A data centre operator fills its racks with computing nodes that run without pause. The racks already carry coolant manifolds, because room air alone can't take the heat of today's processors. The operator needs a liquid-cooled server one rack unit high, with two processors, and takes about 10,000 a year.

Each server slides out on rails. Staff change drives at the front and power supplies at the rear while it runs, without tools. Fans, memory and cards are changed with the server drawn out. It must accept two OCP NIC 3.0 network cards, one full-height and one low-profile PCIe card. The supplies are an existing type: 1,000 W, 230 V in, 12 V out, 68 x 39.5 x 195 mm. The manifold takes UQD04 couplings. A coolant leak must be noticed and the power cut.

| Subject | Target or limit |
|---|---|
| Rack, EIA-310, 1U | 44.45 mm high, 450 mm between posts; 482.6 mm over the ears, holes 465.1 mm apart |
| Depth with bezel and handles, without hoses | 950 mm |
| Mass | 20 kg |
| Processors | two of 190 W, case under 85 °C, clamped with 700 to 1,100 N |
| Memory | 32 DDR5 modules |
| Drives | at least eight, 2.5 inch, 15 mm |
| Coolant | PG25 entering at 40 °C, 0.6 l/min, 3 bar; loss under 0.5 bar |
| Proof pressure | 9 bar |
| Air | warms by 20 K at most, also with one fan stopped |
| Power | either supply carries the load, all bays full and card slots empty |
| Hoses | reach 350 mm behind the body |
| Hand force in service | under 30 N |
| Radio emission | class A |
| Moulded plastics | UL 94 V-0 |

The designer's answer:

**Where 850 W goes**

Processors take 380 W, 32 memory modules at 6 W take 192 W, ten drives at 14 W take 140 W, seven fans at 18 W take 126 W, and regulators and controller 20 W. That is 858 W, or about 72 A at 12 V. One 1,000 W supply carries it.

Coolant takes the processors' 380 W. The other 478 W is left for the air; the supplies' own loss comes on top, and their maker has to state it. At a rise of 15 K the flow is 478 / (1.15 x 1005 x 15) = 0.028 m³/s, or 28 l/s; at the limit of 20 K it is 21 l/s.

**Fitting memory under a 1U lid**

The body is 42.9 mm high, in 1.0 mm sheet. The main board's top lies at 7 mm. A module seated 2 mm above it and 31.25 mm tall ends at 40.25 mm, 1.65 mm under the cover. So the board can't rise much. The 4 mm below it hold a 3 mm backplate and 0.5 mm of film, with 0.5 mm to spare.

Across the body, 32 modules at 7.62 mm take 244 mm and two processor frames of 81.5 mm take 163 mm. The sum, 407 mm, fits the 430 mm between the walls. The modules stand in banks of 8, 16 and 8 with a processor in each gap.

| Choice | Alternative | Why it loses |
|---|---|---|
| Processors side by side | one behind the other | a second bank of 142 mm sockets makes the 841 mm server 983 mm deep |
| Coolant on processors, air on the rest | air for all | 1.8 times the flow, so about 3.2 times the pressure through the same openings |
| | coolant on memory too | plates between modules 7.62 mm apart hinder lifting out a single one |
| Plates in series | in parallel | half the flow in each gives the same outlet temperature, and needs two tees |
| Two layers of drives | one layer | a 69.85 mm wide drive must lie flat, and five across is too few |

From front to rear come ten drive bays, the fans, the main board, then cards and supplies.

**The coolant loop**

At 0.6 l/min the coolant carries about 40 W/K, so each plate warms it by 190 / 40 = 4.75 K. It leaves the second at about 49.5 °C. That leaves 35 K for paste, copper and film.

Each copper base has 63 skived fins, 0.3 mm thick and 4 mm high at 0.7 mm pitch. A milled lid with a chamber at each end of the fins is brazed on. Under the lid the base is 6 mm thick. At 9 bar, spanning 44.6 mm, 4 mm would see about 0.49 x 0.9 x (44.6 / 4)² = 55 MPa, near the yield of brazed copper; 6 mm sees 0.49 x 0.9 x (44.6 / 6)² = 24 MPa. The rim round the lid is 4 mm thick, and the tails enter the lid 5 mm above its foot. That keeps the hoses low enough for the riser cage, which clears them by only 0.5 mm. Stainless tails are brazed into the lid, and ferrules crimp the hoses to them. One tail bends by 35 degrees, which turns the return hose toward the middle of the server.

A two-part box clamps both hoses in 9.4 mm saddles and bears on the rear panel, so it keeps a pull on the hoses from the plates as far as the saddles grip. Four sensing cords share one plug and run in pairs under the link hose to the plates. At each plate one follows the outer half of the lid's brazed seam; the other follows the inner half, then the hose behind the plate. With the inner halves alone, a leak at the outer halves or in the supply and return hoses would go unnoticed. Crimp bands hold the cords to the hoses, and notches beside the front saddles let two of them into the hose box, where they end just before the rear panel.

**A clamp load that doesn't depend on the fitter**

Four nuts hold each plate. Each runs down until its sleeve stops on a steel frame round the socket; a spring under its head then sets the load. The spring has 2 mm wire, a 9.5 mm mean diameter and three active coils: 81,500 x 2⁴ / (8 x 9.5³ x 3) = 63 N/mm. Pressed from 16.4 to 13 mm it gives 215 N, so four give 860 N. Wire hooks under the frame keep the plate from tilting while the nuts are started.

**Moving air past drives and memory**

The height allows 40 mm fans. Seven counter-rotating units stand in a slotted steel wall. Six have a free flow of about 90 l/s against the 28 l/s wanted; the rest is reserve for resistance. Foam closes the gaps beside the wall. Each fan drops in until a plug at its rear corner mates.

**Parts that come out by hand**

A drive's plug is engaged by 4.9 mm. Releasing a catch lets a spring throw the lever out by 34.5 degrees; pulled on to 68 degrees, its toe drives the tray out by 5.7 mm, which clears the plug. With a finger 50 mm from the pivot and the toe at 10.9 mm, 30 N becomes about 140 N at the toe.

Supplies slide between tabs of a sheet cage, and a sprung barb holds them. Riser cages are locked by quarter-turn studs with folding handles; the one over the hoses is also screwed to the hose box, and needs a driver. The cover slides 8 mm in L slots, driven by a lever that grips a pin on a bracket between the fans.

Perforated spring-steel screens in the bays touch box and drive, and a conductive gasket presses on the riser cages. Both are there for emission.

**Materials and processes at 10,000 a year**

| Pieces | Material | Process, and what it asks |
|---|---|---|
| Pan, cover, roof, cages, boxes, brackets, blanks of the card places | galvanised steel, 1.0 or 0.8 mm | progressive dies, then the largest brushed at their edges; one thickness, 1.2 mm inside radius |
| Processor frames | stainless 304, 1.5 mm | pierced and blanked; webs wider than the sheet |
| Backplates | galvanised steel, 3 mm | blanked, drilled, tapped |
| Drive screens, wires, lever springs | stainless spring steel | stamped or bent |
| Trays, levers, grips, hose box, bezel | PC-ABS V-0 | injection moulded; draft, even walls |
| Ears | aluminium 6063-T6 | sawn from an extrusion, drilled, tapped, anodised |
| Network card guides | PC-ABS V-0 | sawn from a profile, drilled |
| Plate bases and lids | copper | milled; bases skived; brazed together |
| Heat sinks | copper | skived, drilled |
| Hose tails | stainless 304 | turned; one bent from tube |
| Films | polycarbonate V-0 | steel-rule die |
| Circuit boards | FR4 | laminated, drilled, plated |

Bought parts are chips, memory, fans, drives, supplies, backup pack, connectors, hoses, couplings and fasteners.

**Order of assembly**

1. Press studs and standoffs into the pan; rivet in the drive boxes and screw on the backplane. Rivet in supply cage, rear panel and fan wall, then fit ears and roof.
2. Fit sockets, backplates, frames and heat sinks to the main board. Lower it 5.5 mm forward of its place, slide it back into the rear panel and screw it down.
3. Braze the plates, crimp the hoses and test the loop for leaks. Seat the processors, lower the loop, hook the wires and tighten the nuts.
4. Add memory, risers, fans, drives and supplies, then the cover.

**Check against the brief**

| Target | Verdict |
|---|---|
| Rack | met: 42.9 mm high of 44.45 mm, 442.0 mm over the rail studs of 450 mm, ears 482.6 mm, holes 465.1 mm; the rails aren't in the model yet, and must fit the 7.7 mm beside each wall |
| Depth | met: about 841 mm of 950 mm |
| Mass | met by calculation: about 16 kg with four drives; six more add about 1 kg, of 20 kg allowed |
| Processor clamp | nominally 860 N, within 700 to 1,100 N; 0.6 mm less pressing gives 700 N, so the tolerances of springs and stack height have to be worked out |
| Processor case | to be tested; 35 K available |
| Memory, drives, cards | room met: 32 modules, ten bays, two network and two PCIe places; data lanes missed, see below |
| Coolant loss | to be tested |
| Proof pressure | to be tested at 9 bar; 24 MPa in the plate base by calculation |
| Air, one fan stopped | to be tested |
| One supply | met: 858 W of 1,000 W |
| Hose reach | met: 424 and 479 mm against 350 mm, ending in a UQD04 socket and plug |
| Hand force | to be tested |
| Leak response | missed behind the rear panel, see below; inside the body to be tested, with cords along the whole loop |
| Emission | to be tested |
| V-0 | not shown yet: the grades chosen for moulded parts are V-0, but their UL cards must cover walls as thin as the card retainers' 1 mm; bought parts need certificates |

Weak spots that stay open:

- Only about 140 W remains for cards before one supply no longer suffices. The operator has to say what the cards will draw.
- A fan has no latch and its grip sits at a corner. Pulled by the grip alone it cocks, so it must be lifted level. The grip has to move nearer the fan's middle before release.
- There is no drip tray; a leak is sensed, not caught. Whether the rack protects the servers below is still to be asked.
- No cord follows the hoses and couplings behind the rear panel, so the server doesn't notice a leak there. The rack needs a sensing cord under them that also cuts the server's power.
- With 424 mm of hose behind the body, the server can't be drawn fully out while coupled. It must be stopped and uncoupled before the cover can be lifted off, so for changing fans, memory and cards alike. Unless the operator agrees to that, the hoses must be longer.
- The main board has its power and supervision circuits, but the boards have no data lanes and only two of the five drive boxes have lane cables, so memory, drives and cards can't work yet: that need is missed. The board's layers, and the course, length and impedance of the lanes from the processors to memory, drives and cards, have to be worked out.

design.py (build123d, millimetres) builds the pieces and their assembly, and ends with product, the parts list, where each made piece names the folder of its shop programs. Its other words: bodies: what moves as one, the first standing still; joins: how the copies of a body hold; joints: a tree, each at 0 in the pose drawn; stops: copies that meet at the end of a range; springs: their two ends; cables: drawn only; order: each copy with the way it comes from, and how far; show: about six seconds of the product at work; beside: lies by the product; part_of: the larger machine; limbs: a latch, tab or flap that bends as part of its piece; yearly: how many are made in a year; spec: the ratings, loads, sizes and flows of such a product. Part 1 of 4:

FILE: design.py
"""1U dual-socket rack server with direct liquid cooling."""

from math import cos, radians, sin, tan

from build123d import *


# Chassis
WIDTH, HEIGHT, DEPTH = 434.6, 42.9, 796
T, THIN, BEND = 1.0, 0.8, 1.2  # sheets, and the inside radius of all bends
KNEE = BEND + T  # how far a bend reaches from its outer faces
SIDE, DECK = WIDTH / 2, HEIGHT - T  # outside of the walls; underside of roof and cover
JOGGLE, JOGGLE_Z = 1.2, (24, 29)  # the walls step in for the cover's skirts
INNER = SIDE - JOGGLE - T
WALL_START, SEAM_Z = 31, 34.5  # front end of the walls; row of rivets and cover studs
ROOF_STEP, ROOF_END = 107, 134
RAIL_STUDS, RAIL_STUD_Z = (38, 194, 364, 561, 762), 14
COVER_STUDS, COVER_SLIDE = (186, 356, 517, 701), 8
DRAFT, WALL, BLEND = 0.6, 1.6, 0.8  # mouldings, and the radius of their inside corners
SHUT_OFF = 4  # lean of the faces on which the halves of a mould meet
PRESS, TIGHT = 0.04, 0.09  # interference in plastics, and in metal
CLINCH_HOLE, M3_HOLE, RIVET_HOLE = 4.2, 3.4, 2.6

# Ears, to EIA-310: 482.6 across, holes 465.1 apart
EAR_OUT, RACK_HOLE, RACK_HOLE_D, RACK_Z = 482.6 / 2, 465.1 / 2, 6.5, HEIGHT / 2
EAR_FRONT, EAR_FACE, EAR_WEB, EAR_WALL = -10, 20, -3, 2.5
EAR_TAIL = (29, 224.4)
EAR_SCREWS = [(3, 229), (24, 220.5)]
CAP_FRONT, CAP_BUMP, CAP_GRIP, CAP_Y, CAP_Z = -18, 226, 26, 222, (-16.5, 16.5)
LAMP_SPACER, LAMP_Z, BUTTON_Z, LAMP_CORD = 2, (-6.9, -2.3, 2.3, 6.9), (-11.2, 11.2), 5
LAMP_X = EAR_WEB - LAMP_SPACER
FILLER_SCREW, FILLER_Y = (20, -208.5), (-213.7, -202.3)

# Drive bays: five boxes of two
BOX_PITCH, BOX_HALF, BOX_END = 83.4, 41.3, 124
BOXES = [6.2 + BOX_PITCH * k for k in range(-2, 3)]
ROOF_RIVETS = [(x, y) for x in (4, 44, 84) for y in (-36.7, 36.7)]
FOOT_RIVETS = [(143, y) for y in (-18.3, 18.3)]
LEVELS, TRAY_H, TRAY_FLOOR, TRAY_FRONT = (2 * T, 21.9), 16.6, 1.4, -7
BAYS = [(y, z) for y in BOXES for z in LEVELS]
FILLED = 4  # bays with a drive; the rest have blanks
PIVOT, LEVER_Z, LEVER_PLATE, LEVER_SWING, POST_D, POST_TOP = (3.5, 31), (4.2, 12.2), 3.2, 68, 4.6, 9.1
FORK_R, FORK_THROAT, FORK_TOE = 10.9, 8.5, -56  # the lever's fork straddles the box's wall
LEVER_POP, EJECT = 34.5, 5.7  # the spring throws the lever open so far; the rest of its swing drives the tray out by EJECT
CATCH_ROOT, CATCH_SWING, FINGER, LOCK_WINDOW = (20, -30.5), 4.5, 14, (3, 10)
COIL_WIRE, COIL_R, COIL_TURNS, COIL_PITCH, COIL_LEG, HOOK_R, HOOK_DEPTH = 0.4, 1.6, 5.25, 0.45, 16, 0.75, 2.5  # the lever's spring
COIL_HOOK, COIL_Z = (PIVOT[0] - COIL_R, PIVOT[1] - 7.5), (LEVER_Z[1] + 0.3, LEVER_Z[1] + 0.3 + COIL_TURNS * COIL_PITCH)
DRIVE_L, DRIVE_W, DRIVE_H, DRIVE_X = 100.45, 69.85, 15, 24  # SFF-8201, 2.5 inch
DRIVE_END = DRIVE_X + DRIVE_L
DRIVE_SCREWS = [(DRIVE_END - x, s * 61.72 / 2) for x in (14, 90.6) for s in (-1, 1)]
DRIVE_PLUG = (-4.8, TRAY_FLOOR + 3.5)  # y and z of the SFF-8639 tongue, to SFF-8223
SCREEN_T, SCREEN_FOOT = 0.3, (14.5, 22)  # the spring-steel screen of trays and blanks
SCREEN_X = DRIVE_X - SCREEN_T
PCB, BACKPLANE_T, BACKPLANE_X, BACKPLANE_TABS = 1.6, 2, 128, [(35.5, 10), (-35.5, 30)]

# Energy pack, perforated bracket, cover pin
PACK_X, PACK_Y, PACK_W, PACK_TOP, PACK_SCREW = 183.5, (7.2, 143), 21.6, 19, 152
CLIP_ARM, CLIP_HOOD, CLIP_SWING, DRIVER_HOLE = 1.5, 1.3, 7, 6.5
BRACKET_X, BRACKET_Y, BRACKET_TOP, BRACKET_SCREW = (170, 198.5), (-174, -19), 21, (177, -184)
FOOT_Z = 4  # standoffs under the pack's clip and the bracket
COVER_PIN, PIN_DECK, PIN_RIVETS = (253, 26.5), 18, [(260, 12), (251, 41)]

# Fans: 40 frame, holes 32 apart
FANS = (177, 131, 70, -16.5, -62.5, -123, -169)
FAN_X, FAN_L, FAN_SIZE, FAN_Z = 217, 56, 40, T + 20
FAN_HOLES, FAN_HOLE, FAN_FLANGE = [(u, v) for u in (-16, 16) for v in (-16, 16)], 3.4, 7
FAN_WALL_X, FAN_WALL_END, FAN_WALL_RIVETS = (203, 215.4), 199, [(207, y) for y in (-194, -93, 27, 100)] + [(199.5, 192)]
FAN_PLUG, PLUG_L, FRAME_T, GRIP_Z, PLUG_Z = (71.5, -22.8), 11, 2, 9, -2  # from the fan's inlet and axis
BAFFLE_X, BAFFLE_T = 213, 10
FLOOR_PINS = [(187, 198), (250, 201), (200.8, -196), (258, -196)]

# Main board
BOARD_Z, BOARD_T = 5, 2
TOP = BOARD_Z + BOARD_T
BOARD_END, BOARD_SLIDE = 666, 5.5  # it slides forward out of the rear panel, and then lifts
BOARD_EDGE = [(276.5, -213), (BOARD_END, -213), (BOARD_END, -124, 2), (772, -124), (772, -46), (BOARD_END, -46, 2), (BOARD_END, 66),
              (597, 66, 2), (597, 213), (276.5, 213)]
BOARD_SCREWS = [(301, 58.5), (301, -135), (560, 187), (643, -202), (690, -51.5), (731, -51.5), (752, -118)]
BOARD_THUMB = (635, -45)
GUIDE_SCREWS = {1: [(333, 207), (513.5, 205)], -1: [(348.5, -201), (522, -200)]}
HANDLE_SCREWS = [(512.5, 42), (512.5, -28)]
CROSS_RIBS, FLOOR_RIBS = (317, 357, 500, 572.5), [(286, 0), (337, 0), (528, 0), (610, -40), (655, -100)]  # pairs from wall to wall, and ribs that bridge their gaps
BUMPERS = [(x, y) for x in (395, 465) for y in (-174, -30, 30, 174)] + [(630, -95), (630, 45)]  # under memory and risers
BOARD_POSTS = BOARD_SCREWS + [BOARD_THUMB] + GUIDE_SCREWS[1] + GUIDE_SCREWS[-1] + HANDLE_SCREWS
DIMM_X, DIMM_PITCH, DIMM_L, DIMM_H, DIMM_SEAT = 430, 7.62, 133.35, 31.25, 2  # JEDEC MO-329, DDR5
DIMMS = [mid + DIMM_PITCH * (k - (n - 1) / 2) for mid, n in ((173.8, 8), (0, 16), (-173.8, 8)) for k in range(n)]
SINK_BASE, SINK_FIN, SINK_PITCH, SINK_H, SINK_EAR, CHIP_H = 3, 0.8, 2.4, 8, 9, 1
SHORT_SINK, LONG_SINK, CHIP_SINK = (50, 8, 0), (67, 8, 0), (41, 25, -8)  # length, width, offset of the pins
SHORT_SINKS, LONG_SINKS, CHIP_AT = [(334, 115), (334, -119)], [(543.5, 130), (530.5, -155.5)], (703, -73)

# Where cords are plugged in
BACKPLANE_FEED, PACK_FEED, LEAK_FEED, LAMP_FEED = (287.5, 193), (287.5, 172), (286, 31), (287, -205)
BACKPLANE_INLET, LANE_X, LANE_FEEDS, LANE_Z = (204, 24), 334.5, (186, 166.5), LEVELS[1] + DRIVE_PLUG[1]

# Processors and cold plates
CPU_WATTS = 190
CPUS = [(431, 102.3), (431, -102.3)]
PLATE_L, PLATE_W, PLATE_T, PLATE_STEP, PLATE_Z = 118, 78, 4, 2, TOP + 8.5  # the base is thicker by the step under its lid
NUTS = [(sx * 51.2, sy * 29) for sx in (-1, 1) for sy in (-1, 1)]
BOLSTER_SCREWS = [(sx * 51.2, sy * 15) for sx in (-1, 1) for sy in (-1, 1)]
BOLSTER_W, BOLSTER_T, BACKPLATE_T, INSULATOR_T, FILM_T, SLEEVE_D = 81.5, 1.5, 3, 2, 0.5, 7
BACKPLATE_Z, BOLSTER_Z = BOARD_Z - FILM_T - BACKPLATE_T, TOP + INSULATOR_T
WIRE_D, WIRE_R, WIRE_LEG, WIRE_REACH, WIRE_FOOT, WIRE_SLIDE = 1.2, 2.4, (-2, 7.7), 8.5, 4.2, 2
WIRE_SLOT, WIRE_SLOT_X = WIRE_FOOT + WIRE_D + 0.2, WIRE_LEG[0] - WIRE_SLIDE + (WIRE_FOOT - 0.6) / 2
WIRE_SLOTS = [(x + WIRE_SLOT_X * x / abs(x), y + s * WIRE_LEG[1]) for x, y in NUTS for s in (-1, 1)]
SEAT_FLOOR, SEAT_H, SPRING_D, SPRING_WIRE, SPRING_L, SPRING_FREE = 1.2, 6, 11.5, 2, 13, 16.4  # 215 N each
NUT_GROOVE, NUT_THREAD = (1.2, 1.95), (7.7, 20)  # above the bolster
SEAT_Z = PLATE_Z + PLATE_T
WIRE_PLAY = 0.5  # under the bolster: the feet hook in while the nuts still stand on the studs' tips
WIRE_Z = (BOLSTER_Z - WIRE_D / 2 - WIRE_PLAY, SEAT_Z + SEAT_H + WIRE_D / 2 + 0.05)
FIN, FIN_PITCH, FIN_H, FIN_L, FINS = 0.3, 0.7, 4, 50, 63  # microchannels
LID_L, LID_W, LID_H, LID_CORNER = 87, 60, 12, 5
ROOM_L, ROOM_W, ROOM_R, ROOM_H, CHAMBER_H = 74, 44.6, 3.5, FIN_H + 0.1, 9  # room under the lid
PANEL_L, PANEL_W, PANEL_DEPTH, NOTCH_D = 62, 46, 0.4, 8
PORT_Z, TAIL_D, TAIL_BORE, TAIL_SOCKET, TAIL_L = 5, 6, 4.4, 4, 9
ELBOW, ELBOW_R = 35, 9
GROOVES, GROOVE_W, GROOVE_D = (2, 5), 1.5, 5.4  # from the bent tail's tip; the ferrule crimps the hose into them

# Hoses
HOSE_D, HOSE_Z = 10, SEAT_Z + PLATE_STEP + PORT_Z
SUPPLY_END, RETURN_END = 1220, 1275  # they reach a manifold beside the rack's opening
SUPPLY_Y, RETURN_Y, LINK_X, HOSE_X = 23, 3, 318, 527
PORT_FRONT, PORT_REAR = (CPUS[0][0] + s * (LID_L / 2 + 1) for s in (-1, 1))
ELBOW_END = (PORT_REAR + ELBOW_R * sin(radians(ELBOW)), CPUS[1][1] + ELBOW_R * (1 - cos(radians(ELBOW))))
LINK_RUN = [(PORT_FRONT, CPUS[0][1]), (LINK_X, CPUS[0][1]), (LINK_X, CPUS[1][1]), (PORT_FRONT, CPUS[1][1])]
SUPPLY_RUN = [(PORT_REAR, CPUS[0][1]), (HOSE_X, CPUS[0][1]), (HOSE_X, 13), (592, SUPPLY_Y), (SUPPLY_END, SUPPLY_Y)]
RETURN_RUN = [ELBOW_END, (HOSE_X, ELBOW_END[1] + (HOSE_X - ELBOW_END[0]) * tan(radians(ELBOW))), (HOSE_X, 10),
              (592, RETURN_Y), (RETURN_END, RETURN_Y)]
FERRULE_L, BAND_L, BAND_X, BANDS_Y = 8, 10, 365.5, (-60, -1, 46)
HOSE_BOX_X, HOSE_BOX_Y, HOSE_BOX_HALF, SADDLE_D = (611, 773.9), (-10, 36), 7, HOSE_D - 0.6
HOSE_BOX_SCREWS, HOSE_BOX_HANGER = [(624, 13), (765, 13)], (750.5, 5.5)
CORD_Y = (SUPPLY_Y + 3.4, RETURN_Y - 3.4)  # leak cords in the hose box

# Risers: sizes in y count from the outside of the cage's spine
SPINES, CAGE_X, CAGE_TOP, LOCK_Z = (-90, 60.5), (533.5, 779.4), 40.8, 25
LOCK_Y, LOCK_PIN_Z, LOCK_X, LOCK_POST, GUIDE_X = 5.2, 10.5, (553, 749), 7, 541.5
LOCKS = [(LOCK_X[0], SPINES[0] + LOCK_Y, 0), (LOCK_X[0], SPINES[1] + LOCK_Y, 0), (LOCK_X[1], SPINES[1] + LOCK_Y, 180)]
GUIDE_PINS = [(GUIDE_X, y + LOCK_Y) for y in SPINES]
WING_LOCKS = [(541.5, -6.5, 25), (731, -14.7, 140)]
RISER_X, RISER_Z, RISER_FINGERS, RISER_GAP = 562, 17, (566, 650, TOP + 2), 4
RISER_ENDS, RISER_SCREWS = [(743, 39.6), (735, 36.5)], [[(575, 32.5), (x, 32.5)] for x in (738.5, 700)]  # in the wide cage, in the narrow one
FRAME_RIVETS_X, GUARD_RIVETS = (750, 766), [(x, -206.5) for x in (761.5, 768)]

# Card slots, to PCIe CEM: x of the bracket's face, y under its tab, z of the card, its parts' side, the bracket's length, start and length of its window
CARDS = [(CAGE_X[1] - T, -203.9, 22.2, 1, 120, 9.9, 89.5), (776, -26.6, 36, -1, 79.2, 3.7, 55)]
CARD_SLOTS = [(x - 89.05, z) for x, _, z, *_ in CARDS]
CARD_W, CARD_WINDOW, CARD_MIDDLE, CARD_TAB, CARD_SCREW, MOUTH_Z = 18.42, 12.4, 7.15, 11.4, 7.1, (20.6, 37)

# Rear panel
PANEL_X, PANEL_Y, PANEL_TOP = 774, (-212.5, 67), CAGE_TOP - T
PANEL_NOTCHES = [((-210.6, -102), 21), ((-85, -26), 22.2)]  # the cards drop into them
PANEL_RIVETS, PANEL_WALL, PANEL_CAGE = [(787, y) for y in (-118, -85, -52, 55)], [(783, 11), (790, 11)], [(784, 11), (784, 28)]
NET_BAYS, NET_MOUTH, NET_BLANK = (-167, -3), (76.8, 18.6), (90, 17.2)  # OCP NIC 3.0: a card 76 wide, in the plane of the main board
BLANK_SCREW = (41.5, 8)  # from the middle, from the foot
PORTS = {"RJ45": (-58.5, 16.6, 13.6), "USB": (-77, 15, 8), "VGA": (-102, 31.5, 13)}  # y, width, height
RAIL_X, RAIL_Y, RAIL_L, RAIL_SCREW_X, RAIL_HOLE = 725, 39.8, 92, 35, 2
RAIL_GROOVE = [BOARD_Z + BOARD_T / 2 - T + s * 0.95 for s in (1, -1)]
RAIL_SECTION = [(-3, 0), (3, 0), (3, 9), (-3, 9), (-3, RAIL_GROOVE[0]), (-1.5, RAIL_GROOVE[0]), (-1.5, RAIL_GROOVE[1]), (-3, RAIL_GROOVE[1])]
RETAINERS = (-88.5, -20.5, 63.5)

PSU_W, PSU_H, PSU_X, PSU_PLAY = 68, 39.5, (598, 793), 0.3
PSUS = [106.3 + k * (PSU_W + 2 * PSU_PLAY + T) for k in (1, 0)]
PSU_CARD, PSU_CARD_Z, PSU_KEY = (586, 28), (11, 12.6), (700, 25)  # the key stops a supply that is upside down
LATCH_ROOT, LATCH_Z, LATCH_WINDOW, LATCH_SWING = (715, 33.5), (30, 37), (759.5, 764.5), 2
PSU_WALL = PSUS[1] - PSU_W / 2 - PSU_PLAY - T
PSU_FEET, PSU_RIVETS = [(x, PSU_WALL - 5.5) for x in (696, 768)], (625, 733, 782)
SHIELD_Z, SHIELD_T = 16.5, 0.5

# Cover and bezel
COVER_X, SKIRT_Z, COVER_LEVER, COVER_HINGE = (ROOF_STEP + 4, 793), 30, (220, 276, 11), (249, 36.5)
COVER_SWING, COVER_CATCH, COVER_CATCH_SWING = 42, (225, 26.6), 4.5  # over its swing the lever's fork slides the cover by COVER_SLIDE
WELL_Z, WELL_RIVETS = 22.5, [(x, s * 17.5) for x in (228, 256) for s in (-1, 1)]
GASKET = ((763, 773), (-201, 61), (DECK - 1.6, DECK))  # it presses on the riser cages
BEZEL_L, BEZEL_H, BEZEL_DEPTH, BEZEL_NIBS, BEZEL_BARB, BEZEL_SWING = 430, 42, 14, (-12, 12), 1.2, 4
ASIDE = 1000

# Forms struck in sheet, each with the plane of the face that it rises from
SUNK_RIVET = {"form": "countersink", "d": 5, "hole": RIVET_HOLE, "cone": 120}
SUNK_SCREW = {"form": "countersink", "d": 5.6, "hole": 3.2, "cone": 120}
SUNK_SMALL = dict(SUNK_RIVET)  # the same punch, for a 2.5 screw
COLLAR = {"form": "extrude", "tap": 3, "pitch": 0.5, "h": 1.1}
DIMPLE = {"form": "halfshear", "d": 3, "h": 0.4}
RIB = {"form": "emboss", "l": 196, "w": 2, "r": 0.9, "h": 1}
FLOOR_RIB = {**RIB, "l": 180, "w": 12, "r": 3, "h": 2}  # it ends short of the push pins under the board
CROSS_RIB = {**FLOOR_RIB, "h": 2.4}
STRAP = {"form": "bridge", "l": 22, "w": 4, "h": 2.4}
RUNNER = {"form": "bridge", "l": 30, "w": 3, "h": 2.5}
X, Y, Z = Vector(1, 0, 0), Vector(0, 1, 0), Vector(0, 0, 1)


def facing(point, way, along=None):
    return Plane(point, x_dir=along or (Y if abs(way.X) else X), z_dir=way)


def shifted(points, origins):
    return [(x + dx, y + dy) for dx, dy in origins for x, y in points]


BOX_LINES = [(0, y) for y in BOXES]
EAR_POINTS = [(x, s * y) for s in (1, -1) for x, y in EAR_SCREWS]
RAILS = [(RAIL_X, y + s * RAIL_Y, s) for y in NET_BAYS for s in (1, -1)]
RAIL_POINTS = [(x + s * RAIL_SCREW_X, y) for x, y, _ in RAILS for s in (-1, 1)]
FLOOR_RIVETS = shifted(FOOT_RIVETS, BOX_LINES) + FAN_WALL_RIVETS + PIN_RIVETS + PSU_FEET + PANEL_RIVETS
WALL_RIVETS = [(x, INNER, SEAM_Z) for x in PSU_RIVETS] + [(x, T - SIDE, z) for x, z in PANEL_WALL]
BLANK_POINTS = [(y + s * BLANK_SCREW[0], 2 * T + BLANK_SCREW[1]) for y in NET_BAYS for s in (-1, 1)]
PAN_FORMS = ([(facing((x, y, T), -Z), SUNK_RIVET) for x, y in FLOOR_RIVETS]
             + [(facing((x, y, T), -Z), SUNK_SCREW) for x, y in EAR_POINTS] + [(facing((x, y, T), -Z), SUNK_SMALL) for x, y in RAIL_POINTS]
             + [(facing((x, y, z), Y * (y / abs(y))), SUNK_RIVET) for x, y, z in WALL_RIVETS]
             + [(facing((157, BOXES[2] + s * 101, 0), Z, Y), RIB) for s in (-1, 1)] + [(facing((x, y, 0), Z, Y), FLOOR_RIB) for x, y in FLOOR_RIBS]
             + [(facing((x, s * 96, 0), Z, Y), CROSS_RIB) for x in CROSS_RIBS for s in (-1, 1)] + [(facing((PSU_KEY[0], y + PSU_KEY[1], 0), Z), STRAP) for y in PSUS]
             + [(facing(point, Z), STRAP) for point in ((PACK_X, PACK_Y[0] - 2.2, 0), (sum(BRACKET_X) / 2, BRACKET_Y[1] + 7, 0))])
ROOF_FORMS = ([(facing((x, y, DECK), Z), SUNK_RIVET) for x, y in shifted(ROOF_RIVETS, BOX_LINES)]
              + [(facing((x, y, DECK), Z), SUNK_SCREW) for x, y in EAR_POINTS + [FILLER_SCREW]]
              + [(facing((x, y, HEIGHT), -Z), DIMPLE) for x, y in shifted([(4, -28), (4, 28)], BOX_LINES)])
BOX_FORMS = ([(facing((x, s * BOX_HALF, LEVELS[1] - RUNNER["w"] / 2), -Y * s), RUNNER) for x in (28, 64, 100) for s in (-1, 1)]
             + [(facing((BACKPLANE_X, y, z), -X), COLLAR) for y, z in BACKPLANE_TABS])
PANEL_FORMS = [(facing((PANEL_X + T, y, z), -X), COLLAR) for y, z in BLANK_POINTS]
SUPPLY_CAGE_FORMS = ([(facing((x, y, DECK), -Z), {**DIMPLE, "d": 5, "h": 0.3}) for x, y in ((664, 194), (738, 91))]
                     + [(facing((x, PSU_WALL, z), Y), SUNK_RIVET) for x, z in PANEL_CAGE])
LEDGES = [facing((x + CARD_SCREW, y - origin, z + side * CARD_MIDDLE), Y * side) for (x, y, z, side, *_), origin in zip(CARDS, (SPINES[0], 0))]
WIDE_FORMS = [(LEDGES[0], COLLAR)]
NARROW_FORMS = [(facing((HOSE_BOX_HANGER[0], HOSE_BOX_HANGER[1] - SPINES[1], CAGE_TOP - T), Z), SUNK_SCREW)]
FRAME_FORMS = [(facing((x, SPINES[0], 32.5), Y), SUNK_RIVET) for x in FRAME_RIVETS_X] + [(LEDGES[1], COLLAR)]
GUARD_FORMS = [(facing((x, y, CAGE_TOP), Z), SUNK_RIVET) for x, y in GUARD_RIVETS]

COVER_FORMS = [(facing((x, COVER_PIN[1] + y, DECK), Z), SUNK_RIVET) for x, y in WELL_RIVETS]
CUT = Mode.SUBTRACT
ALONG_X, ALONG_Y = Plane.YZ, Plane.XZ  # sketches in (y, z) at x, and in (x, z) at -y


# ---------------------------------------------------------------- features

def span(middle, size):
    return middle - size / 2, middle + size / 2


def corners(x, y, r=0):
    return [(x[0], y[0], r), (x[1], y[0], r), (x[1], y[1], r), (x[0], y[1], r)]


def mirrored(half):
    return half + [(p[0], -p[1], *p[2:]) for p in reversed(half)]

def outline(points):
    """A sketched polygon; a corner with a third number is rounded by it."""
    clockwise = sum((b[0] - a[0]) * (b[1] + a[1]) for a, b in zip(points, points[1:] + points[:1])) > 0
    shape = Polygon(*[p[:2] for p in points[::-1 if clockwise else 1]], align=None)
    for x, y, r in (p for p in points if p[2:] and p[2]):
        shape = fillet(shape.vertices().sort_by_distance((x, y, 0))[0], r)


def pull(section, z, mode, draft=0, plane=Plane.XY, points=((0, 0),)):
    """Extrudes a sketch from z[0] to z[1] over the plane, once at each point; with draft it narrows on the way."""
    solid = Solid.extrude(section.face(), Z * abs(z[1] - z[0]))
    if draft:
        solid = solid.draft(solid.faces().filter_by(Plane.XY, reverse=True), Plane.XY, draft)
    solid = solid if z[1] > z[0] else solid.mirror(Plane.XY)
    add([plane.offset(z[0]) * Pos(*p) * solid for p in points], mode=mode)


def prism(points, z, mode=Mode.ADD, draft=0, plane=Plane.XY):
    with BuildSketch() as section:
        outline(points)
    pull(section, z, mode, draft, plane)


def block(x, y, z, mode=Mode.ADD):
    with Locations((min(x), min(y), min(z))):
        Box(*(abs(b - a) for a, b in (x, y, z)), align=Align.MIN, mode=mode)


def pad(x, y, z, mode=Mode.ADD, r=0, plane=Plane.XY):
    """A moulded block or pocket, with draft."""
    prism(corners(x, y, r), z, mode, DRAFT, plane)


def blend(part, z, r=BLEND):
    """Rounds the inside corners between the floor at z and its walls."""
    fillet(part.edges().filter_by_position(Axis.Z, *span(z, 0.01)).filter_by(Edge.is_interior), r)


def rods(d, points, z, mode=Mode.ADD, draft=0, plane=Plane.XY):
    with BuildSketch() as section:
        Circle(d / 2)
    pull(section, z, mode, draft, plane, points)


def holes(d, points, z, plane=Plane.XY):
    rods(d, points, z, CUT, plane=plane)


def windows(l, w, points, z, r=0, plane=Plane.XY, draft=0):
    with BuildSketch() as section:
        RectangleRounded(l, w, r) if r else Rectangle(l, w)
    pull(section, z, CUT, draft, plane, points)


def turned(points, mode=Mode.ADD):
    """An outline in (radius, z), revolved."""
    with BuildSketch(Plane.XZ) as section:
        outline(points)
    revolve(section.sketch, Axis.Z, mode=mode)


def folded(line, length, plane=ALONG_X, t=T):
    """Sheet along a middle line, bent at each corner."""
    ways = [(Vector(b) - Vector(a)).normalized() for a, b in zip(line, line[1:])]
    left, right = [], []
    for point, u, v in zip(line, ways[:1] + ways, ways + ways[-1:]):
        out, turn = Z.cross(u + v) * (t / 2 / (1 + u.dot(v))), round(u.cross(v).Z, 6)
        for side, s in ((left, 1), (right, -1)):
            p = Vector(point) + out * s
            side.append((p.X, p.Y, turn and BEND + t * (turn * s < 0)))
    prism(left + right[::-1], length, plane=plane)


def strike(forms, t=T):
    """Countersinks, collars, half shears, ribs and bridges."""
    away, raised = [], []
    for plane, f in forms:
        kind, h = f["form"], f.get("h")
        with BuildPart(mode=Mode.PRIVATE) as tool:
            if kind == "countersink":
                depth = (f["d"] - f["hole"]) / 2 / tan(radians(f["cone"] / 2))
                turned([(0, 0), (f["hole"] / 2, 0), (f["hole"] / 2, t - depth), (f["d"] / 2, t), (0, t)])
            elif kind == "extrude":
                rods(f["tap"], [(0, 0)], (0, t + h))
            elif kind == "halfshear":
                rods(f["d"], [(0, 0)], (0, h))
            elif kind == "emboss":
                prism(corners(span(0, f["l"] + 2 * h), span(0, f["w"] + 2 * h), f["r"] + h), (0, h), draft=45)
            else:
                prism([(-f["l"] / 2, 0), (f["l"] / 2, 0), (f["l"] / 2 - h, h), (h - f["l"] / 2, h)], span(0, f["w"]), plane=ALONG_Y)
        away.append(plane * tool.part)
        if kind == "extrude" and h:
            raised.append(plane * Solid.make_cylinder((f["tap"] + t) / 2, t + h))
        elif h:
            raised.append(plane * Pos(Z=t) * tool.part)
    if raised:
        add(raised)
    add(away, mode=CUT)


def front_outline(rear):
    """Plan of roof and floor at the front, with the wings that hold the ears."""
    return mirrored([(0, INNER + 1, 1), (EAR_FRONT + 1, INNER + 1, 2), (EAR_FRONT + 1, EAR_OUT - 1, 2), (EAR_FACE - 1.5, EAR_OUT - 1, 3),
                     (EAR_FACE - 1.5, EAR_TAIL[1], 1), (*EAR_TAIL, 2)] + rear)


# ---------------------------------------------------------------- chassis

def make_pan():
    wall = [(SIDE - T / 2, T / 2), (SIDE - T / 2, JOGGLE_Z[0]), (INNER + T / 2, JOGGLE_Z[1]), (INNER + T / 2, DECK)]
    flat, bare = SIDE - KNEE - 1.5, (-SIDE, SIDE)
    with BuildPart() as pan:
        folded([(-y, z) for y, z in wall[::-1]] + wall, (WALL_START, DEPTH))
        prism(front_outline([(EAR_TAIL[0], flat), (WALL_START, flat)]), (0, T))
        block((ROOF_STEP - 3, DEPTH), bare, (DECK - T, HEIGHT), CUT)
        for x in COVER_STUDS:  # L slots
            mouth = x + COVER_SLIDE
            prism([(x - 1.7, SEAM_Z - 1.7, 1), (mouth + 2.5, SEAM_Z - 1.7, 1), (mouth + 2.5, HEIGHT), (mouth - 2.5, HEIGHT),
                   (mouth - 2.5, SEAM_Z + 1.7, 1), (x - 1.7, SEAM_Z + 1.7, 1)], bare, CUT, plane=ALONG_Y)
        holes(CLINCH_HOLE, [(x, RAIL_STUD_Z) for x in RAIL_STUDS], bare, ALONG_Y)
        holes(CLINCH_HOLE, BOARD_POSTS + [p[:2] for p in LOCKS] + GUIDE_PINS + FLOOR_PINS + [(PACK_X, PACK_SCREW), BRACKET_SCREW], (0, T))
        strike(PAN_FORMS)
    return pan.part


def make_roof():
    step, bare = ROOF_STEP - 2, (-SIDE, SIDE)
    with BuildPart() as roof:
        folded([(step - 5, DECK + T / 2), (step, DECK + T / 2), (step + 4, DECK - T / 2), (ROOF_END, DECK - T / 2)], bare, ALONG_Y)
        prism(front_outline([(EAR_TAIL[0], SIDE, 1), (step - 5, SIDE)]), (DECK, HEIGHT))
        for s in (-1, 1):  # room for the cover's skirts
            block((step + 6, ROOF_END), (s * INNER, s * SIDE), (0, HEIGHT), CUT)
            block((ROOF_END, ROOF_END + 4), span(s * 208, 6), (DECK - T, DECK))
        windows(2, 7, [(90.5, 168.5)], (DECK, HEIGHT), 0.5)
        strike(ROOF_FORMS)
    return roof.part


def make_drive_box():
    half, tab = BOX_HALF - T / 2, BACKPLANE_X - T / 2
    side = [(half, 1.5 * T), (half, DECK - T / 2), (32.5, DECK - T / 2)]
    x, lobe = FOOT_RIVETS[1]
    with BuildPart() as box:
        folded([(-u, v) for u, v in side[::-1]] + side, (0, BOX_END))
        block((ROOF_STEP - 4, BOX_END), span(0, BOX_PITCH), (DECK - KNEE - 1.5, DECK), CUT)
        prism(mirrored([(BOX_END, BOX_HALF - KNEE), (x + 1, BOX_HALF - KNEE, 2), (x + 1, lobe + 14, 1), (x + 8.5, lobe + 12, 4),
                        (x + 8.5, lobe - 12, 4), (x + 1, lobe - 14, 1)]), (T, 2 * T))
        for s, (y, z) in zip((1, -1), BACKPLANE_TABS):  # they carry the backplane
            folded([(BOX_END - 2, s * half), (tab, s * half), (tab, y - 4.5 * s)], span(z, 10), Plane.XY)
        windows(LOCK_WINDOW[1] - LOCK_WINDOW[0], 9.6, [(sum(LOCK_WINDOW) / 2, level + TRAY_H / 2) for level in LEVELS],
                span(0, BOX_PITCH), 0.5, ALONG_Y)
        holes(RIVET_HOLE, ROOF_RIVETS, (DECK - T, DECK))
        holes(RIVET_HOLE, FOOT_RIVETS, (T, 2 * T))
        strike(BOX_FORMS)
    return box.part


EAR_IN = INNER + 0.2
EAR_SECTION = [(EAR_FRONT, EAR_IN), (EAR_TAIL[0], EAR_IN), EAR_TAIL, (EAR_FACE, EAR_TAIL[1]), (EAR_FACE, EAR_OUT), (EAR_FRONT, EAR_OUT),
               (EAR_FRONT, EAR_OUT - 2), (EAR_WEB, EAR_OUT - 2), (EAR_WEB, EAR_IN + 2), (EAR_FRONT, EAR_IN + 2)]
EAR_VOID = [(0, EAR_IN + 2), (EAR_FACE - EAR_WALL, EAR_IN + 2), (EAR_FACE - EAR_WALL, EAR_OUT - 2), (0, EAR_OUT - 2),
            (0, 232.5), (6.5, 232.5), (6.5, 225.5), (0, 225.5)]
EAR_H, EAR_TAP, EAR_CORD = DECK - T, 7, (-7.3, 3.5)  # the cross hole takes the lamps' cord on the right, the bezel's barb on the left


def make_ear():
    with BuildPart() as ear:
        prism(EAR_SECTION, span(0, EAR_H))
        prism(EAR_VOID, span(0, EAR_H), CUT)
        for s in (-1, 1):
            holes(3, EAR_SCREWS, (s * EAR_H / 2, s * (EAR_H / 2 - EAR_TAP)))
        holes(10.5, [(RACK_HOLE, 0)], (EAR_FRONT, 8), ALONG_X)
        holes(RACK_HOLE_D, [(RACK_HOLE, 0)], (8, EAR_FACE), ALONG_X)
        holes(3, [(CAP_Y, z) for z in CAP_Z], (EAR_WEB, 0), ALONG_X)
        holes(EAR_CORD[1], [(EAR_CORD[0], z) for z in (0, *BEZEL_NIBS)], (-EAR_IN, -EAR_IN - 2), ALONG_Y)
    return ear.part


CAP_WINDOW = ((CAP_BUMP - 0.5, CAP_BUMP + 3), span(0, CAP_GRIP))


def make_ear_cap(lamps=False):
    plate, screws = EAR_FRONT - 2, [(CAP_Y, z) for z in CAP_Z]
    with BuildPart() as cap:
        pad((EAR_IN, EAR_OUT), span(0, HEIGHT), (EAR_FRONT, plate), r=1.5, plane=ALONG_X)
        pad((CAP_BUMP, EAR_OUT - 0.1), span(0, HEIGHT - 0.2), (plate, CAP_FRONT), r=1.5, plane=ALONG_X)
        pad((CAP_BUMP + 1.8, EAR_OUT - 1.9), span(0, HEIGHT - 3.8), (EAR_FRONT, CAP_FRONT + 1.8), CUT, 0.8, ALONG_X)
        prism(corners(*CAP_WINDOW), (EAR_FRONT, CAP_FRONT + 1.8), CUT, SHUT_OFF, ALONG_X)  # a fingertip pulls the server by this edge
        rods(5.8, screws, (EAR_FRONT, LAMP_X - PCB if lamps else EAR_WEB), draft=DRAFT, plane=ALONG_X)
        rods(3.4, screws, (EAR_WEB, plate), CUT, DRAFT, ALONG_X)
        rods(6.8, screws, (plate, plate + 1.9), CUT, 45, ALONG_X)
        holes(RACK_HOLE_D + 0.5, [(RACK_HOLE, 0)], (CAP_FRONT, EAR_FRONT), ALONG_X)
        if lamps:
            holes(3, [(CAP_Y, z) for z in LAMP_Z + BUTTON_Z], (plate, EAR_FRONT), ALONG_X)
    return cap.part


def make_lamp_board():
    with BuildPart() as board:  # four lamps between the power button and the ID button
        prism(corners((-4.2, LAMP_CORD + 1.5), span(0, 40.8)), (0, PCB))
        holes(3.2, [(0, z) for z in CAP_Z], (0, PCB))
    return board.part


def make_front_filler():
    rear, (outer, inner) = FILLER_SCREW[0] + 6, FILLER_Y
    with BuildPart() as filler:
        pad((TRAY_FRONT, rear), FILLER_Y, (T, DECK), r=1)
        pad((TRAY_FRONT + WALL, rear - WALL), (outer + WALL, inner - WALL), (T, DECK - 2), CUT, 0.5)
        pad((FILLER_SCREW[0] - 3.2, rear - 1), (outer + 1, inner - 1), (DECK - 2, DECK - 9))
        holes(2.5, [FILLER_SCREW], (DECK - 9, DECK))
    return filler.part


def make_rear_panel():
    x, plate = PANEL_X + T / 2, (PANEL_X, PANEL_X + T)
    with BuildPart() as panel:
        folded([(DEPTH - 1, 1.5 * T), (x, 1.5 * T), (x, PANEL_TOP)], (-PANEL_Y[0], -PANEL_Y[1]), ALONG_Y)
        for start, y, top, rivets in ((PANEL_Y[0], 1.5 * T - SIDE, 16, PANEL_WALL), (PANEL_Y[1], PSU_WALL - T / 2, 33, PANEL_CAGE)):
            folded([(x, start), (x, y), (DEPTH - 1, y)], (6, top), Plane.XY)  # it ties the side wall to the supply cage
            holes(RIVET_HOLE, rivets, span(-y, T), ALONG_Y)
        block(plate, (0.3 - INNER, PANEL_Y[0]), (17.5, PANEL_TOP))
        for y, floor in PANEL_NOTCHES:
            block(plate, y, (floor, PANEL_TOP), CUT)
        for y in NET_BAYS:
            block((PANEL_X, PANEL_X + KNEE + 1), span(y, NET_MOUTH[0]), (0, NET_MOUTH[1]), CUT)
        for y, width, height in PORTS.values():
            windows(width, height, [(y, TOP - 0.2 + height / 2)], plate, 0.5, ALONG_X)
        windows(HOSE_D + 0.4, 50.4, [(y, HOSE_Z + 20) for y in (SUPPLY_Y, RETURN_Y)], plate, 5.1, ALONG_X)
        windows(4.5, 4.5, [(y, z) for y in (47, 52.6, 58.2, 63.8) for z in (8, 13.6, 19.2, 24.8, 30.4)]
                + [(y, z) for y in (-21.5, -15.9, 41.4) for z in (24.8, 30.4)], plate, 0.5, ALONG_X)
        windows(4.4, 1.2, [(y, PANEL_TOP - 4.7) for y in RETAINERS], plate, 0, ALONG_X)
        holes(RIVET_HOLE, PANEL_RIVETS, (T, 2 * T))
        strike(PANEL_FORMS)
    return panel.part


def vents(middle, length):
    """Two rows of square holes in a blank."""
    count = int(length // 5.5)
    return [(middle[0] + 5.5 * (k - (count - 1) / 2), middle[1] + s * 2.75) for k in range(count) for s in (-1, 1)]


def make_network_blank():
    (length, height), plate = NET_BLANK, (0, THIN)
    with BuildPart() as blank:  # with a lip to pull it by
        folded([(10, THIN / 2), (THIN / 2, THIN / 2), (THIN / 2, height)], span(0, length), ALONG_Y, THIN)
        windows(4.5, 4.5, vents((0, 9.5), NET_MOUTH[0]), plate, 0.5, ALONG_X)
        holes(M3_HOLE, [(s * BLANK_SCREW[0], BLANK_SCREW[1]) for s in (-1, 1)], plate, ALONG_X)
    return blank.part


def make_slot_blank(length, start, window):
    """A PCIe bracket without a card; its face is x = 0."""
    plate, half = (-THIN, 0), CARD_W / 2
    with BuildPart() as blank:
        folded([(-THIN / 2, length), (-THIN / 2, -THIN / 2), (CARD_TAB, -THIN / 2)], span(0, CARD_W), Plane.XY, THIN)
        for s in (-1, 1):  # its tip
            prism([(length - 7.3, s * half), (length - 3.2, s * 5.1), (length, s * 5.1), (length, s * half)], plate, CUT, plane=ALONG_X)
        windows(4.5, 4.5, vents((start + window / 2, 0), window), plate, 0.5, ALONG_X)
        holes(M3_HOLE, [(CARD_SCREW, 0)], (0, THIN), ALONG_Y)
    return blank.part


def make_card_rail():
    with BuildPart() as rail:  # guide of a network card
        prism(RAIL_SECTION, span(0, RAIL_L), plane=ALONG_X)
        holes(RAIL_HOLE, [(s * RAIL_SCREW_X, 0) for s in (-1, 1)], (0, 9))
    return rail.part


def make_card_retainer():
    with BuildPart() as retainer:  # its barb snaps into the rear panel
        for s in (-1, 1):
            prism([(-1, -5.2), (0, -5.2), (0.4, -4.5), (0.4, -4.2), (0, -4.2), (0, 0), (T + 0.1, 0), (T + 0.1, -1.5), (T + 1.1, -1.5), (T + 1.1, 0),
                   (14.6, 0), (14.6, -2), (16, -2), (16, 1.4, 1), (-1, 1.4, 1)], (0, 2 * s), plane=ALONG_Y)
    return retainer.part


def make_corner_guard():
    top = CAGE_TOP + T / 2
    with BuildPart() as guard:  # riveted on the wide cage, it covers the tab of the long card
        folded([(757, top), (805, top), (805, 30)], (202, INNER - 1), ALONG_Y)
        strike(GUARD_FORMS)
    return guard.part


def make_supply_cage():
    x, top, wall = (603, PSU_X[1]), DECK - T / 2, PSU_WALL + T / 2
    divider, guide = (y + PSU_W / 2 + PSU_PLAY + T / 2 for y in PSUS[::-1])
    with BuildPart() as cage:
        folded([(wall - 10.5, 1.5 * T), (wall, 1.5 * T), (wall, top), (INNER - T / 2, top), (INNER - T / 2, 30)], x)
        ends = [x[0]] + [p[0] + s * 6 for p in PSU_FEET for s in (-1, 1)] + [x[1]]
        for gap in zip(ends[::2], ends[1::2]):  # only two feet stay
            block(gap, (0, wall + T), (0, T + KNEE), CUT)
        for a, b in ((614, 655.5), (692.5, 734.5), (755.5, x[1] + 1.5)):  # these tabs part the two bays
            block((a, b), (divider - KNEE - 0.5, 188), (top - T, DECK), CUT)
            folded([(divider - 5, top), (divider, top), (divider, 3)], (a + 1.5, b - 1.5))
        for a, b in ((696, 716), (750, 770)):
            block((a, b), (guide - KNEE - 0.5, SIDE), (0, DECK), CUT)
            folded([(guide - 5, top), (guide, top), (guide, 20)], (a + 2, b - 2))
        block((757, x[1]), (wall + KNEE + 2, 116), (top - T, DECK), CUT)
        block(LATCH_WINDOW, (divider - T, guide + T), (LATCH_Z[0] - 0.5, LATCH_Z[1] + 0.5), CUT)
        windows(12, 1.6, [(631, wall + 5.5)], (top - T, DECK), 0.5)
        holes(RIVET_HOLE, PSU_FEET, (T, 2 * T))
        holes(RIVET_HOLE, [(u, SEAM_Z) for u in PSU_RIVETS], (-INNER, T - INNER), ALONG_Y)
        strike(SUPPLY_CAGE_FORMS)
    return cage.part


def make_pin_bracket():
    (x, y), top = COVER_PIN, PIN_DECK - T / 2
    with BuildPart() as bracket:
        folded([(y - 19, 1.5 * T), (y - 8.5, 1.5 * T), (y - 8.5, top), (y + 8.5, top), (y + 8.5, 1.5 * T), (y + 17.5, 1.5 * T)], (x - 8, x + 13))
        block((x - 8, x + 2), (0, y - 7), (0, T + KNEE), CUT)
        block((x + 3, x + 13), (y + 7, y + 20), (0, T + KNEE), CUT)
        holes(RIVET_HOLE, PIN_RIVETS, (T, 2 * T))
        holes(CLINCH_HOLE, [COVER_PIN], (PIN_DECK - T, PIN_DECK))
    return bracket.part

def make_perforated_bracket():
    (near, far), top, z, pitch = BRACKET_Y, BRACKET_TOP - T / 2, (BRACKET_TOP - T, BRACKET_TOP), 5.7
    columns = [(175.5, 0, 21), (179.3, 0, 4), (179.3, 19, 21), (183, 19, 21), (184, 6, 17), (192.7, 6, 17)]
    with BuildPart() as bracket:
        folded([(near - 16, FOOT_Z + T / 2), (near, FOOT_Z + T / 2), (near, top), (far, top), (far, 1.5 * T), (far + 11, 1.5 * T)], BRACKET_X)
        for side in ((BRACKET_X[0], PACK_X - 7), (PACK_X + 7, BRACKET_X[1])):  # the toe
            block(side, (far - T, far + 11), (0, T + KNEE), CUT)
        windows(2.2, 4.2, [(x, -34 - pitch * k) for x, first, last in columns for k in range(first, last)], z, 0.5)
        windows(4.2, 2.2, [(175.5 + pitch * k, -24.5) for k in range(4)] + [(175.5 + pitch * k, -28.5) for k in range(2)]
                + [(178 + pitch * k, -163.5) for k in range(2)] + [(178 + pitch * k, -167.5) for k in range(3)], z, 0.5)
        for x, y in ((190, -49), (191.5, -153)):  # keyholes
            holes(9.5, [(x, y)], z)
            windows(6, 16, [(x, y + 7)], z, 2.9)
        holes(2.6, [(187, -29), (180.5, -136)], z)
        holes(4, [(177.5, -155.5)], z)
        holes(M3_HOLE, [BRACKET_SCREW, (188, BRACKET_SCREW[1])], (FOOT_Z, FOOT_Z + T))
    return bracket.part

def make_pack_clip():
    face, foot, top, hood = PACK_Y[1] + 0.1, FOOT_Z + 2, PACK_TOP + 0.1, PACK_TOP + 2.5
    back = face + CLIP_ARM
    with BuildPart() as clip:  # the pack snaps under the hood; pressing the tab bends the arm back
        for s in (-1, 1):
            prism([(face - CLIP_HOOD, top), (face, top), (face, FOOT_Z, 1.5), (face + 14, FOOT_Z, 0.5), (face + 14, foot, 0.5), (face + 5.5, foot),
                   (face + 4.5, FOOT_Z + CLIP_ARM), (back, FOOT_Z + CLIP_ARM, 0.6), (back, top, 1), (face + 5, top), (face + 5, hood),
                   (face + 1, hood), (face + 1, hood + 1.5), (face, hood + 1.5), (face - CLIP_HOOD, top + 0.6)], (0, 11.5 * s), draft=DRAFT, plane=ALONG_X)
            pad((face - 2, face + 0.5), (PACK_TOP - 4, top + 0.3), (0, s), plane=ALONG_X)  # key
            pad((face + 4, face + 35), (top + 0.2, hood - 0.2), (0, 7 * s), plane=ALONG_X)
        holes(M3_HOLE, [(0, PACK_SCREW)], (FOOT_Z - 1, foot + 1))
        holes(DRIVER_HOLE, [(0, PACK_SCREW)], (top - 1, hood + 1))
    return clip.part


def make_cover():
    (front, rear, half), y, top = COVER_LEVER, COVER_PIN[1], DECK + T / 2
    with BuildPart() as cover:
        folded([(T / 2 - SIDE, SKIRT_Z), (T / 2 - SIDE, top), (SIDE - T / 2, top), (SIDE - T / 2, SKIRT_Z)], COVER_X)
        windows(rear - front, 2 * half, [((front + rear) / 2, y)], (DECK, HEIGHT), 0.5)
        holes(3, [(x, SEAM_Z) for x in COVER_STUDS], (-SIDE, SIDE), ALONG_Y)
        strike(COVER_FORMS)
    return cover.part


def make_latch_well():
    (front, rear, half), floor, top = COVER_LEVER, WELL_Z - T / 2, DECK - T / 2
    side = [(half + T / 2, floor), (half + T / 2, top), (22, top)]
    with BuildPart() as well:  # it carries the cover's lever, and closes the window under it
        folded([(-y, z) for y, z in side[::-1]] + side, (front + 1, rear - 1))
        block((front - 2.5, rear + 2.5), span(0, 2 * half - 5), (WELL_Z - T, WELL_Z))
        for end, s in ((front, -1), (rear, 1)):
            folded([(end - 2 * s, s * (half + T / 2)), (end + 2 * s, s * (half + T / 2)), (end + 2 * s, -s * half)], (WELL_Z + 2, DECK - 3), Plane.XY)
            block((262, rear), (s * 15.5, s * 22), (DECK - T, DECK), CUT)  # room for a fan's frame
        windows(COVER_SLIDE + 7, 6.4, [(COVER_PIN[0] - COVER_SLIDE / 2, 0)], (WELL_Z - T, WELL_Z), 3.1)
        holes(RIVET_HOLE, WELL_RIVETS, (DECK - T, DECK))
        holes(2, [COVER_HINGE], span(0, 2 * half + 4), ALONG_Y)
    return well.part


def make_cover_lever():
    (front, _, half), (x, z), (root, low), under = COVER_LEVER, COVER_HINGE, COVER_CATCH, HEIGHT - 2
    tail = x + (z - WELL_Z + (under - z) * cos(radians(COVER_SWING))) / sin(radians(COVER_SWING))  # it lands on the well's floor
    fork = [(*tuple(Vector(x, z) + Vector(u, -v).rotate(Axis.Z, COVER_SWING / 2))[:2], r)
            for u, v, r in ((-2.9, 12.5, 1.1), (-2.9, 7.3, 1), (2.9, 7.3, 1), (2.9, 12.5, 1.1), (5.3, 12.5, 1.1), (6, 4, 2))]
    with BuildPart() as lever:
        for s in (-1, 1):
            wide = (0, s * (half - 0.4))
            pad((x - 8, tail), (under, HEIGHT), wide, plane=ALONG_Y)
            rods(5.2, [COVER_HINGE], wide, draft=DRAFT, plane=ALONG_Y)
            prism([(tail - 6, under + 1), (x - 7.5, under + 1), (x - 7.5, WELL_Z + 1.3), *fork], (0, s * 2.2), draft=DRAFT, plane=ALONG_Y)
            prism([(x - 5, low - 0.1), (x - 5, WELL_Z + 0.8), (root - 0.6, WELL_Z + 0.8), (root - 0.6, low), (front + 1, 38), (front - 0.8, DECK - 0.7),
                   (front - 0.8, DECK - 0.1), (front + 0.4, DECK - 0.1), (front + 0.4, HEIGHT), (front + 2, HEIGHT), (front + 2.6, 36.6), (x - 12.4, 36.6),
                   (x - 12.4, HEIGHT - 1.4), (x - 14, HEIGHT - 1.4), (x - 14, HEIGHT), (x - 11, HEIGHT), (x - 11, 35.2), (front + 3.6, 35.2),
                   (root + 1.2, low - 0.1)], wide, draft=DRAFT, plane=ALONG_Y)  # a finger in its cup draws the catch from under the cover, and lifts
        for s in (-1, 1):
            rods(2.35, [COVER_HINGE], (s * half, 0), CUT, DRAFT, ALONG_Y)
    return lever.part


def make_bezel():
    half, face = BEZEL_L / 2, (BEZEL_DEPTH, BEZEL_DEPTH - 2)
    with BuildPart() as bezel:
        pad(span(0, BEZEL_H), (-half, half), (0, BEZEL_DEPTH), r=2)
        pad(span(0, BEZEL_H - 4), (2 - half, half - 2), (0, face[1]), CUT, 1.2)
        blend(bezel.part, face[1], 1)
        for s in (-1, 1):
            for u in (-1, 1):  # ribs that run from the middle to the corners
                prism([(u * 6.5, s * 30), (u * 8.5, s * 30), (u * 19.5, s * 170), (u * 17.5, s * 170)], (face[0], face[0] + 2), draft=DRAFT)
                for k in range(7):
                    y = 8 + 16 * k
                    pad((u * (10 + 0.08 * max(y - 18, 0)), u * 18.5), (s * y, s * (y + 12)), (face[0], face[1] - 1), CUT)
            for y, width in ((34, 24), (62, 6), (72, 18), (94, 12), (110, 6), (120, 14), (138, 6), (148, 10), (162, 5)):
                pad(span(0, 10 + 0.15 * (y - 30)), (s * y, s * (y + width)), face, CUT)
            pad(span(0, 28), (s * 172, s * (half - 3)), (face[0], face[0] + 2), r=1)  # grips at the ends
            pad(span(0, 22), (s * 190, s * (half - 7)), (face[0] + 2, face[1]), CUT)
        for x in BEZEL_NIBS:  # they hook into the right ear
            pad(span(x, 1.6), (1 - half, -half - BEZEL_BARB), (0, 1.4))
        pad((2 - BEZEL_H / 2, BEZEL_H / 2 - 2), (half - 4.6, half - 2), (face[0] + 2, face[1] - 1), CUT)  # the left wall is a spring: pressed in, its barb lets go
        pad((2 - BEZEL_H / 2, 4 - BEZEL_H / 2), (half - 3, half + 1), (face[0] + 2, 0), CUT)
        prism([(half - 1, 0), (half, 0), (half + BEZEL_BARB, 1.4), (half + BEZEL_BARB, 1.6), (half - 1, 1.6)], span(0, 1.6), plane=ALONG_X)
        pad(span(0, 17), span(0, 60), (face[0], face[0] + 2))
        pad(span(0, 10), span(0, 53), (face[0] + 2, face[1]), CUT)
    return bezel.part


# ---------------------------------------------------------------- drive bays

RIB_PITCH, RIB_T, RIB_ROOT, NOSE = 6.6, 1.4, 0.5, 8


def carrier_ends(rear):
    """What tray and blank share: the seat of the screen, and noses that lead into the bay."""
    foot, half = SCREEN_FOOT
    pad((foot - 0.5, DRIVE_X + 0.2), span(0, 2 * half + 2), (0, TRAY_FLOOR + 0.1), CUT)
    for s in (-1, 1):
        pad((SCREEN_X, CATCH_ROOT[0]), (s * 27.5, s * 39), (TRAY_FLOOR, TRAY_H))
        pad((rear - NOSE - 2, rear), (s * 36, s * 40), (TRAY_FLOOR, 5))
        prism([(rear - NOSE + 0.5, s * 40.1), (rear + 0.1, s * 37.5), (rear + 0.1, s * 40.1)], (0, 5), CUT)
        for y, rise in ((0, 0.45), (36.3, 1.5)):
            prism([(rear - 5, 0), (rear + 0.1, 0), (rear + 0.1, rise)], (s * y, s * BOX_HALF), CUT, plane=ALONG_Y)


def make_drive_tray():
    z, (root, arm), front, (x, y), inner = (TRAY_FLOOR, TRAY_H), CATCH_ROOT, TRAY_FRONT, PIVOT, DRIVE_W / 2 + RIB_ROOT
    plinth, stop, leg = (TRAY_FLOOR, LEVER_Z[0] - 0.1), (TRAY_FLOOR, LEVER_Z[0] + LEVER_PLATE), y + COIL_R + COIL_WIRE / 2
    with BuildPart() as tray:
        prism([(front, -BOX_HALF), (0, -BOX_HALF), (0, -39.3), (122, -39.3), (122, 39.3), (0, 39.3), (0, BOX_HALF), (front, BOX_HALF),
               (front, arm + 2.5), (root, arm + 2.5), (root, -38.2), (front, -38.2)], (TRAY_FLOOR, 0), draft=DRAFT)
        windows(62, 50, [(73, 0)], (0, TRAY_FLOOR), 4, draft=DRAFT)
        for s in (-1, 1):
            pad((DRIVE_X + 1, 122), (s * inner, s * (inner + WALL)), z)
            pad((root + 1, 122 - NOSE), (s * 38.2, s * 40), z)
        for k in range(-3, 4):  # grille
            pad((3.2, 13), span(RIB_PITCH * k, RIB_T), z)
        blend(tray.part, TRAY_FLOOR, RIB_ROOT)
        pad((x + FORK_R + 0.6, SCREEN_X), (38.2, 40), z)
        pad((front, SCREEN_X), (-40, -38.2), z)  # it also keeps the catch from being overbent
        prism([(root + 1, arm - 1), (root + 1, arm + 1), (-0.2, arm + 1), (-0.2, arm + 2.2), (-0.8, arm + 2.2), (-3, arm + 1), (front, arm + 1),
               (front, arm - 5.5), (-4.8, arm - 5.5), (-4.8, arm - 1)], z, draft=DRAFT)  # the catch: a finger pushes it aside from the lever's pocket
        pad((x + 6, x + FORK_R), (y - 1.6, y), stop)  # the open lever's hook lands here
        pad((11, 13), (3 * RIB_PITCH, y - 1), stop)
        pad((x + COIL_LEG - 3.5, root + 1), (leg - 0.1, leg + 1.7), z)  # the spring's leg leans here
        pad((-4, root + 1), span(y - 0.8, RIB_T), plinth)
        pad(span(x + 0.6, RIB_T), (3 * RIB_PITCH, 38.5), plinth)
        carrier_ends(122)
        for s in (-1, 1):  # ribs across the inner walls locate the drive
            pad((DRIVE_X - 2, 124), (s * 37.5, s * 42), (TRAY_H, 5), CUT)
            for u in (36, 74, 112):
                pad(span(u, RIB_T), (s * (DRIVE_W / 2 + 0.2), s * 39.6), z)
        rods(6.6, [PIVOT], plinth, draft=DRAFT)
        rods(POST_D, [PIVOT], (plinth[1], POST_TOP), draft=DRAFT)  # the lever turns on this post; the pin only keeps it down
        holes(2, [PIVOT], (0, POST_TOP))
        strike([(facing((u, v, TRAY_FLOOR), -Z), SUNK_SCREW) for u, v in DRIVE_SCREWS], TRAY_FLOOR)
    return tray.part
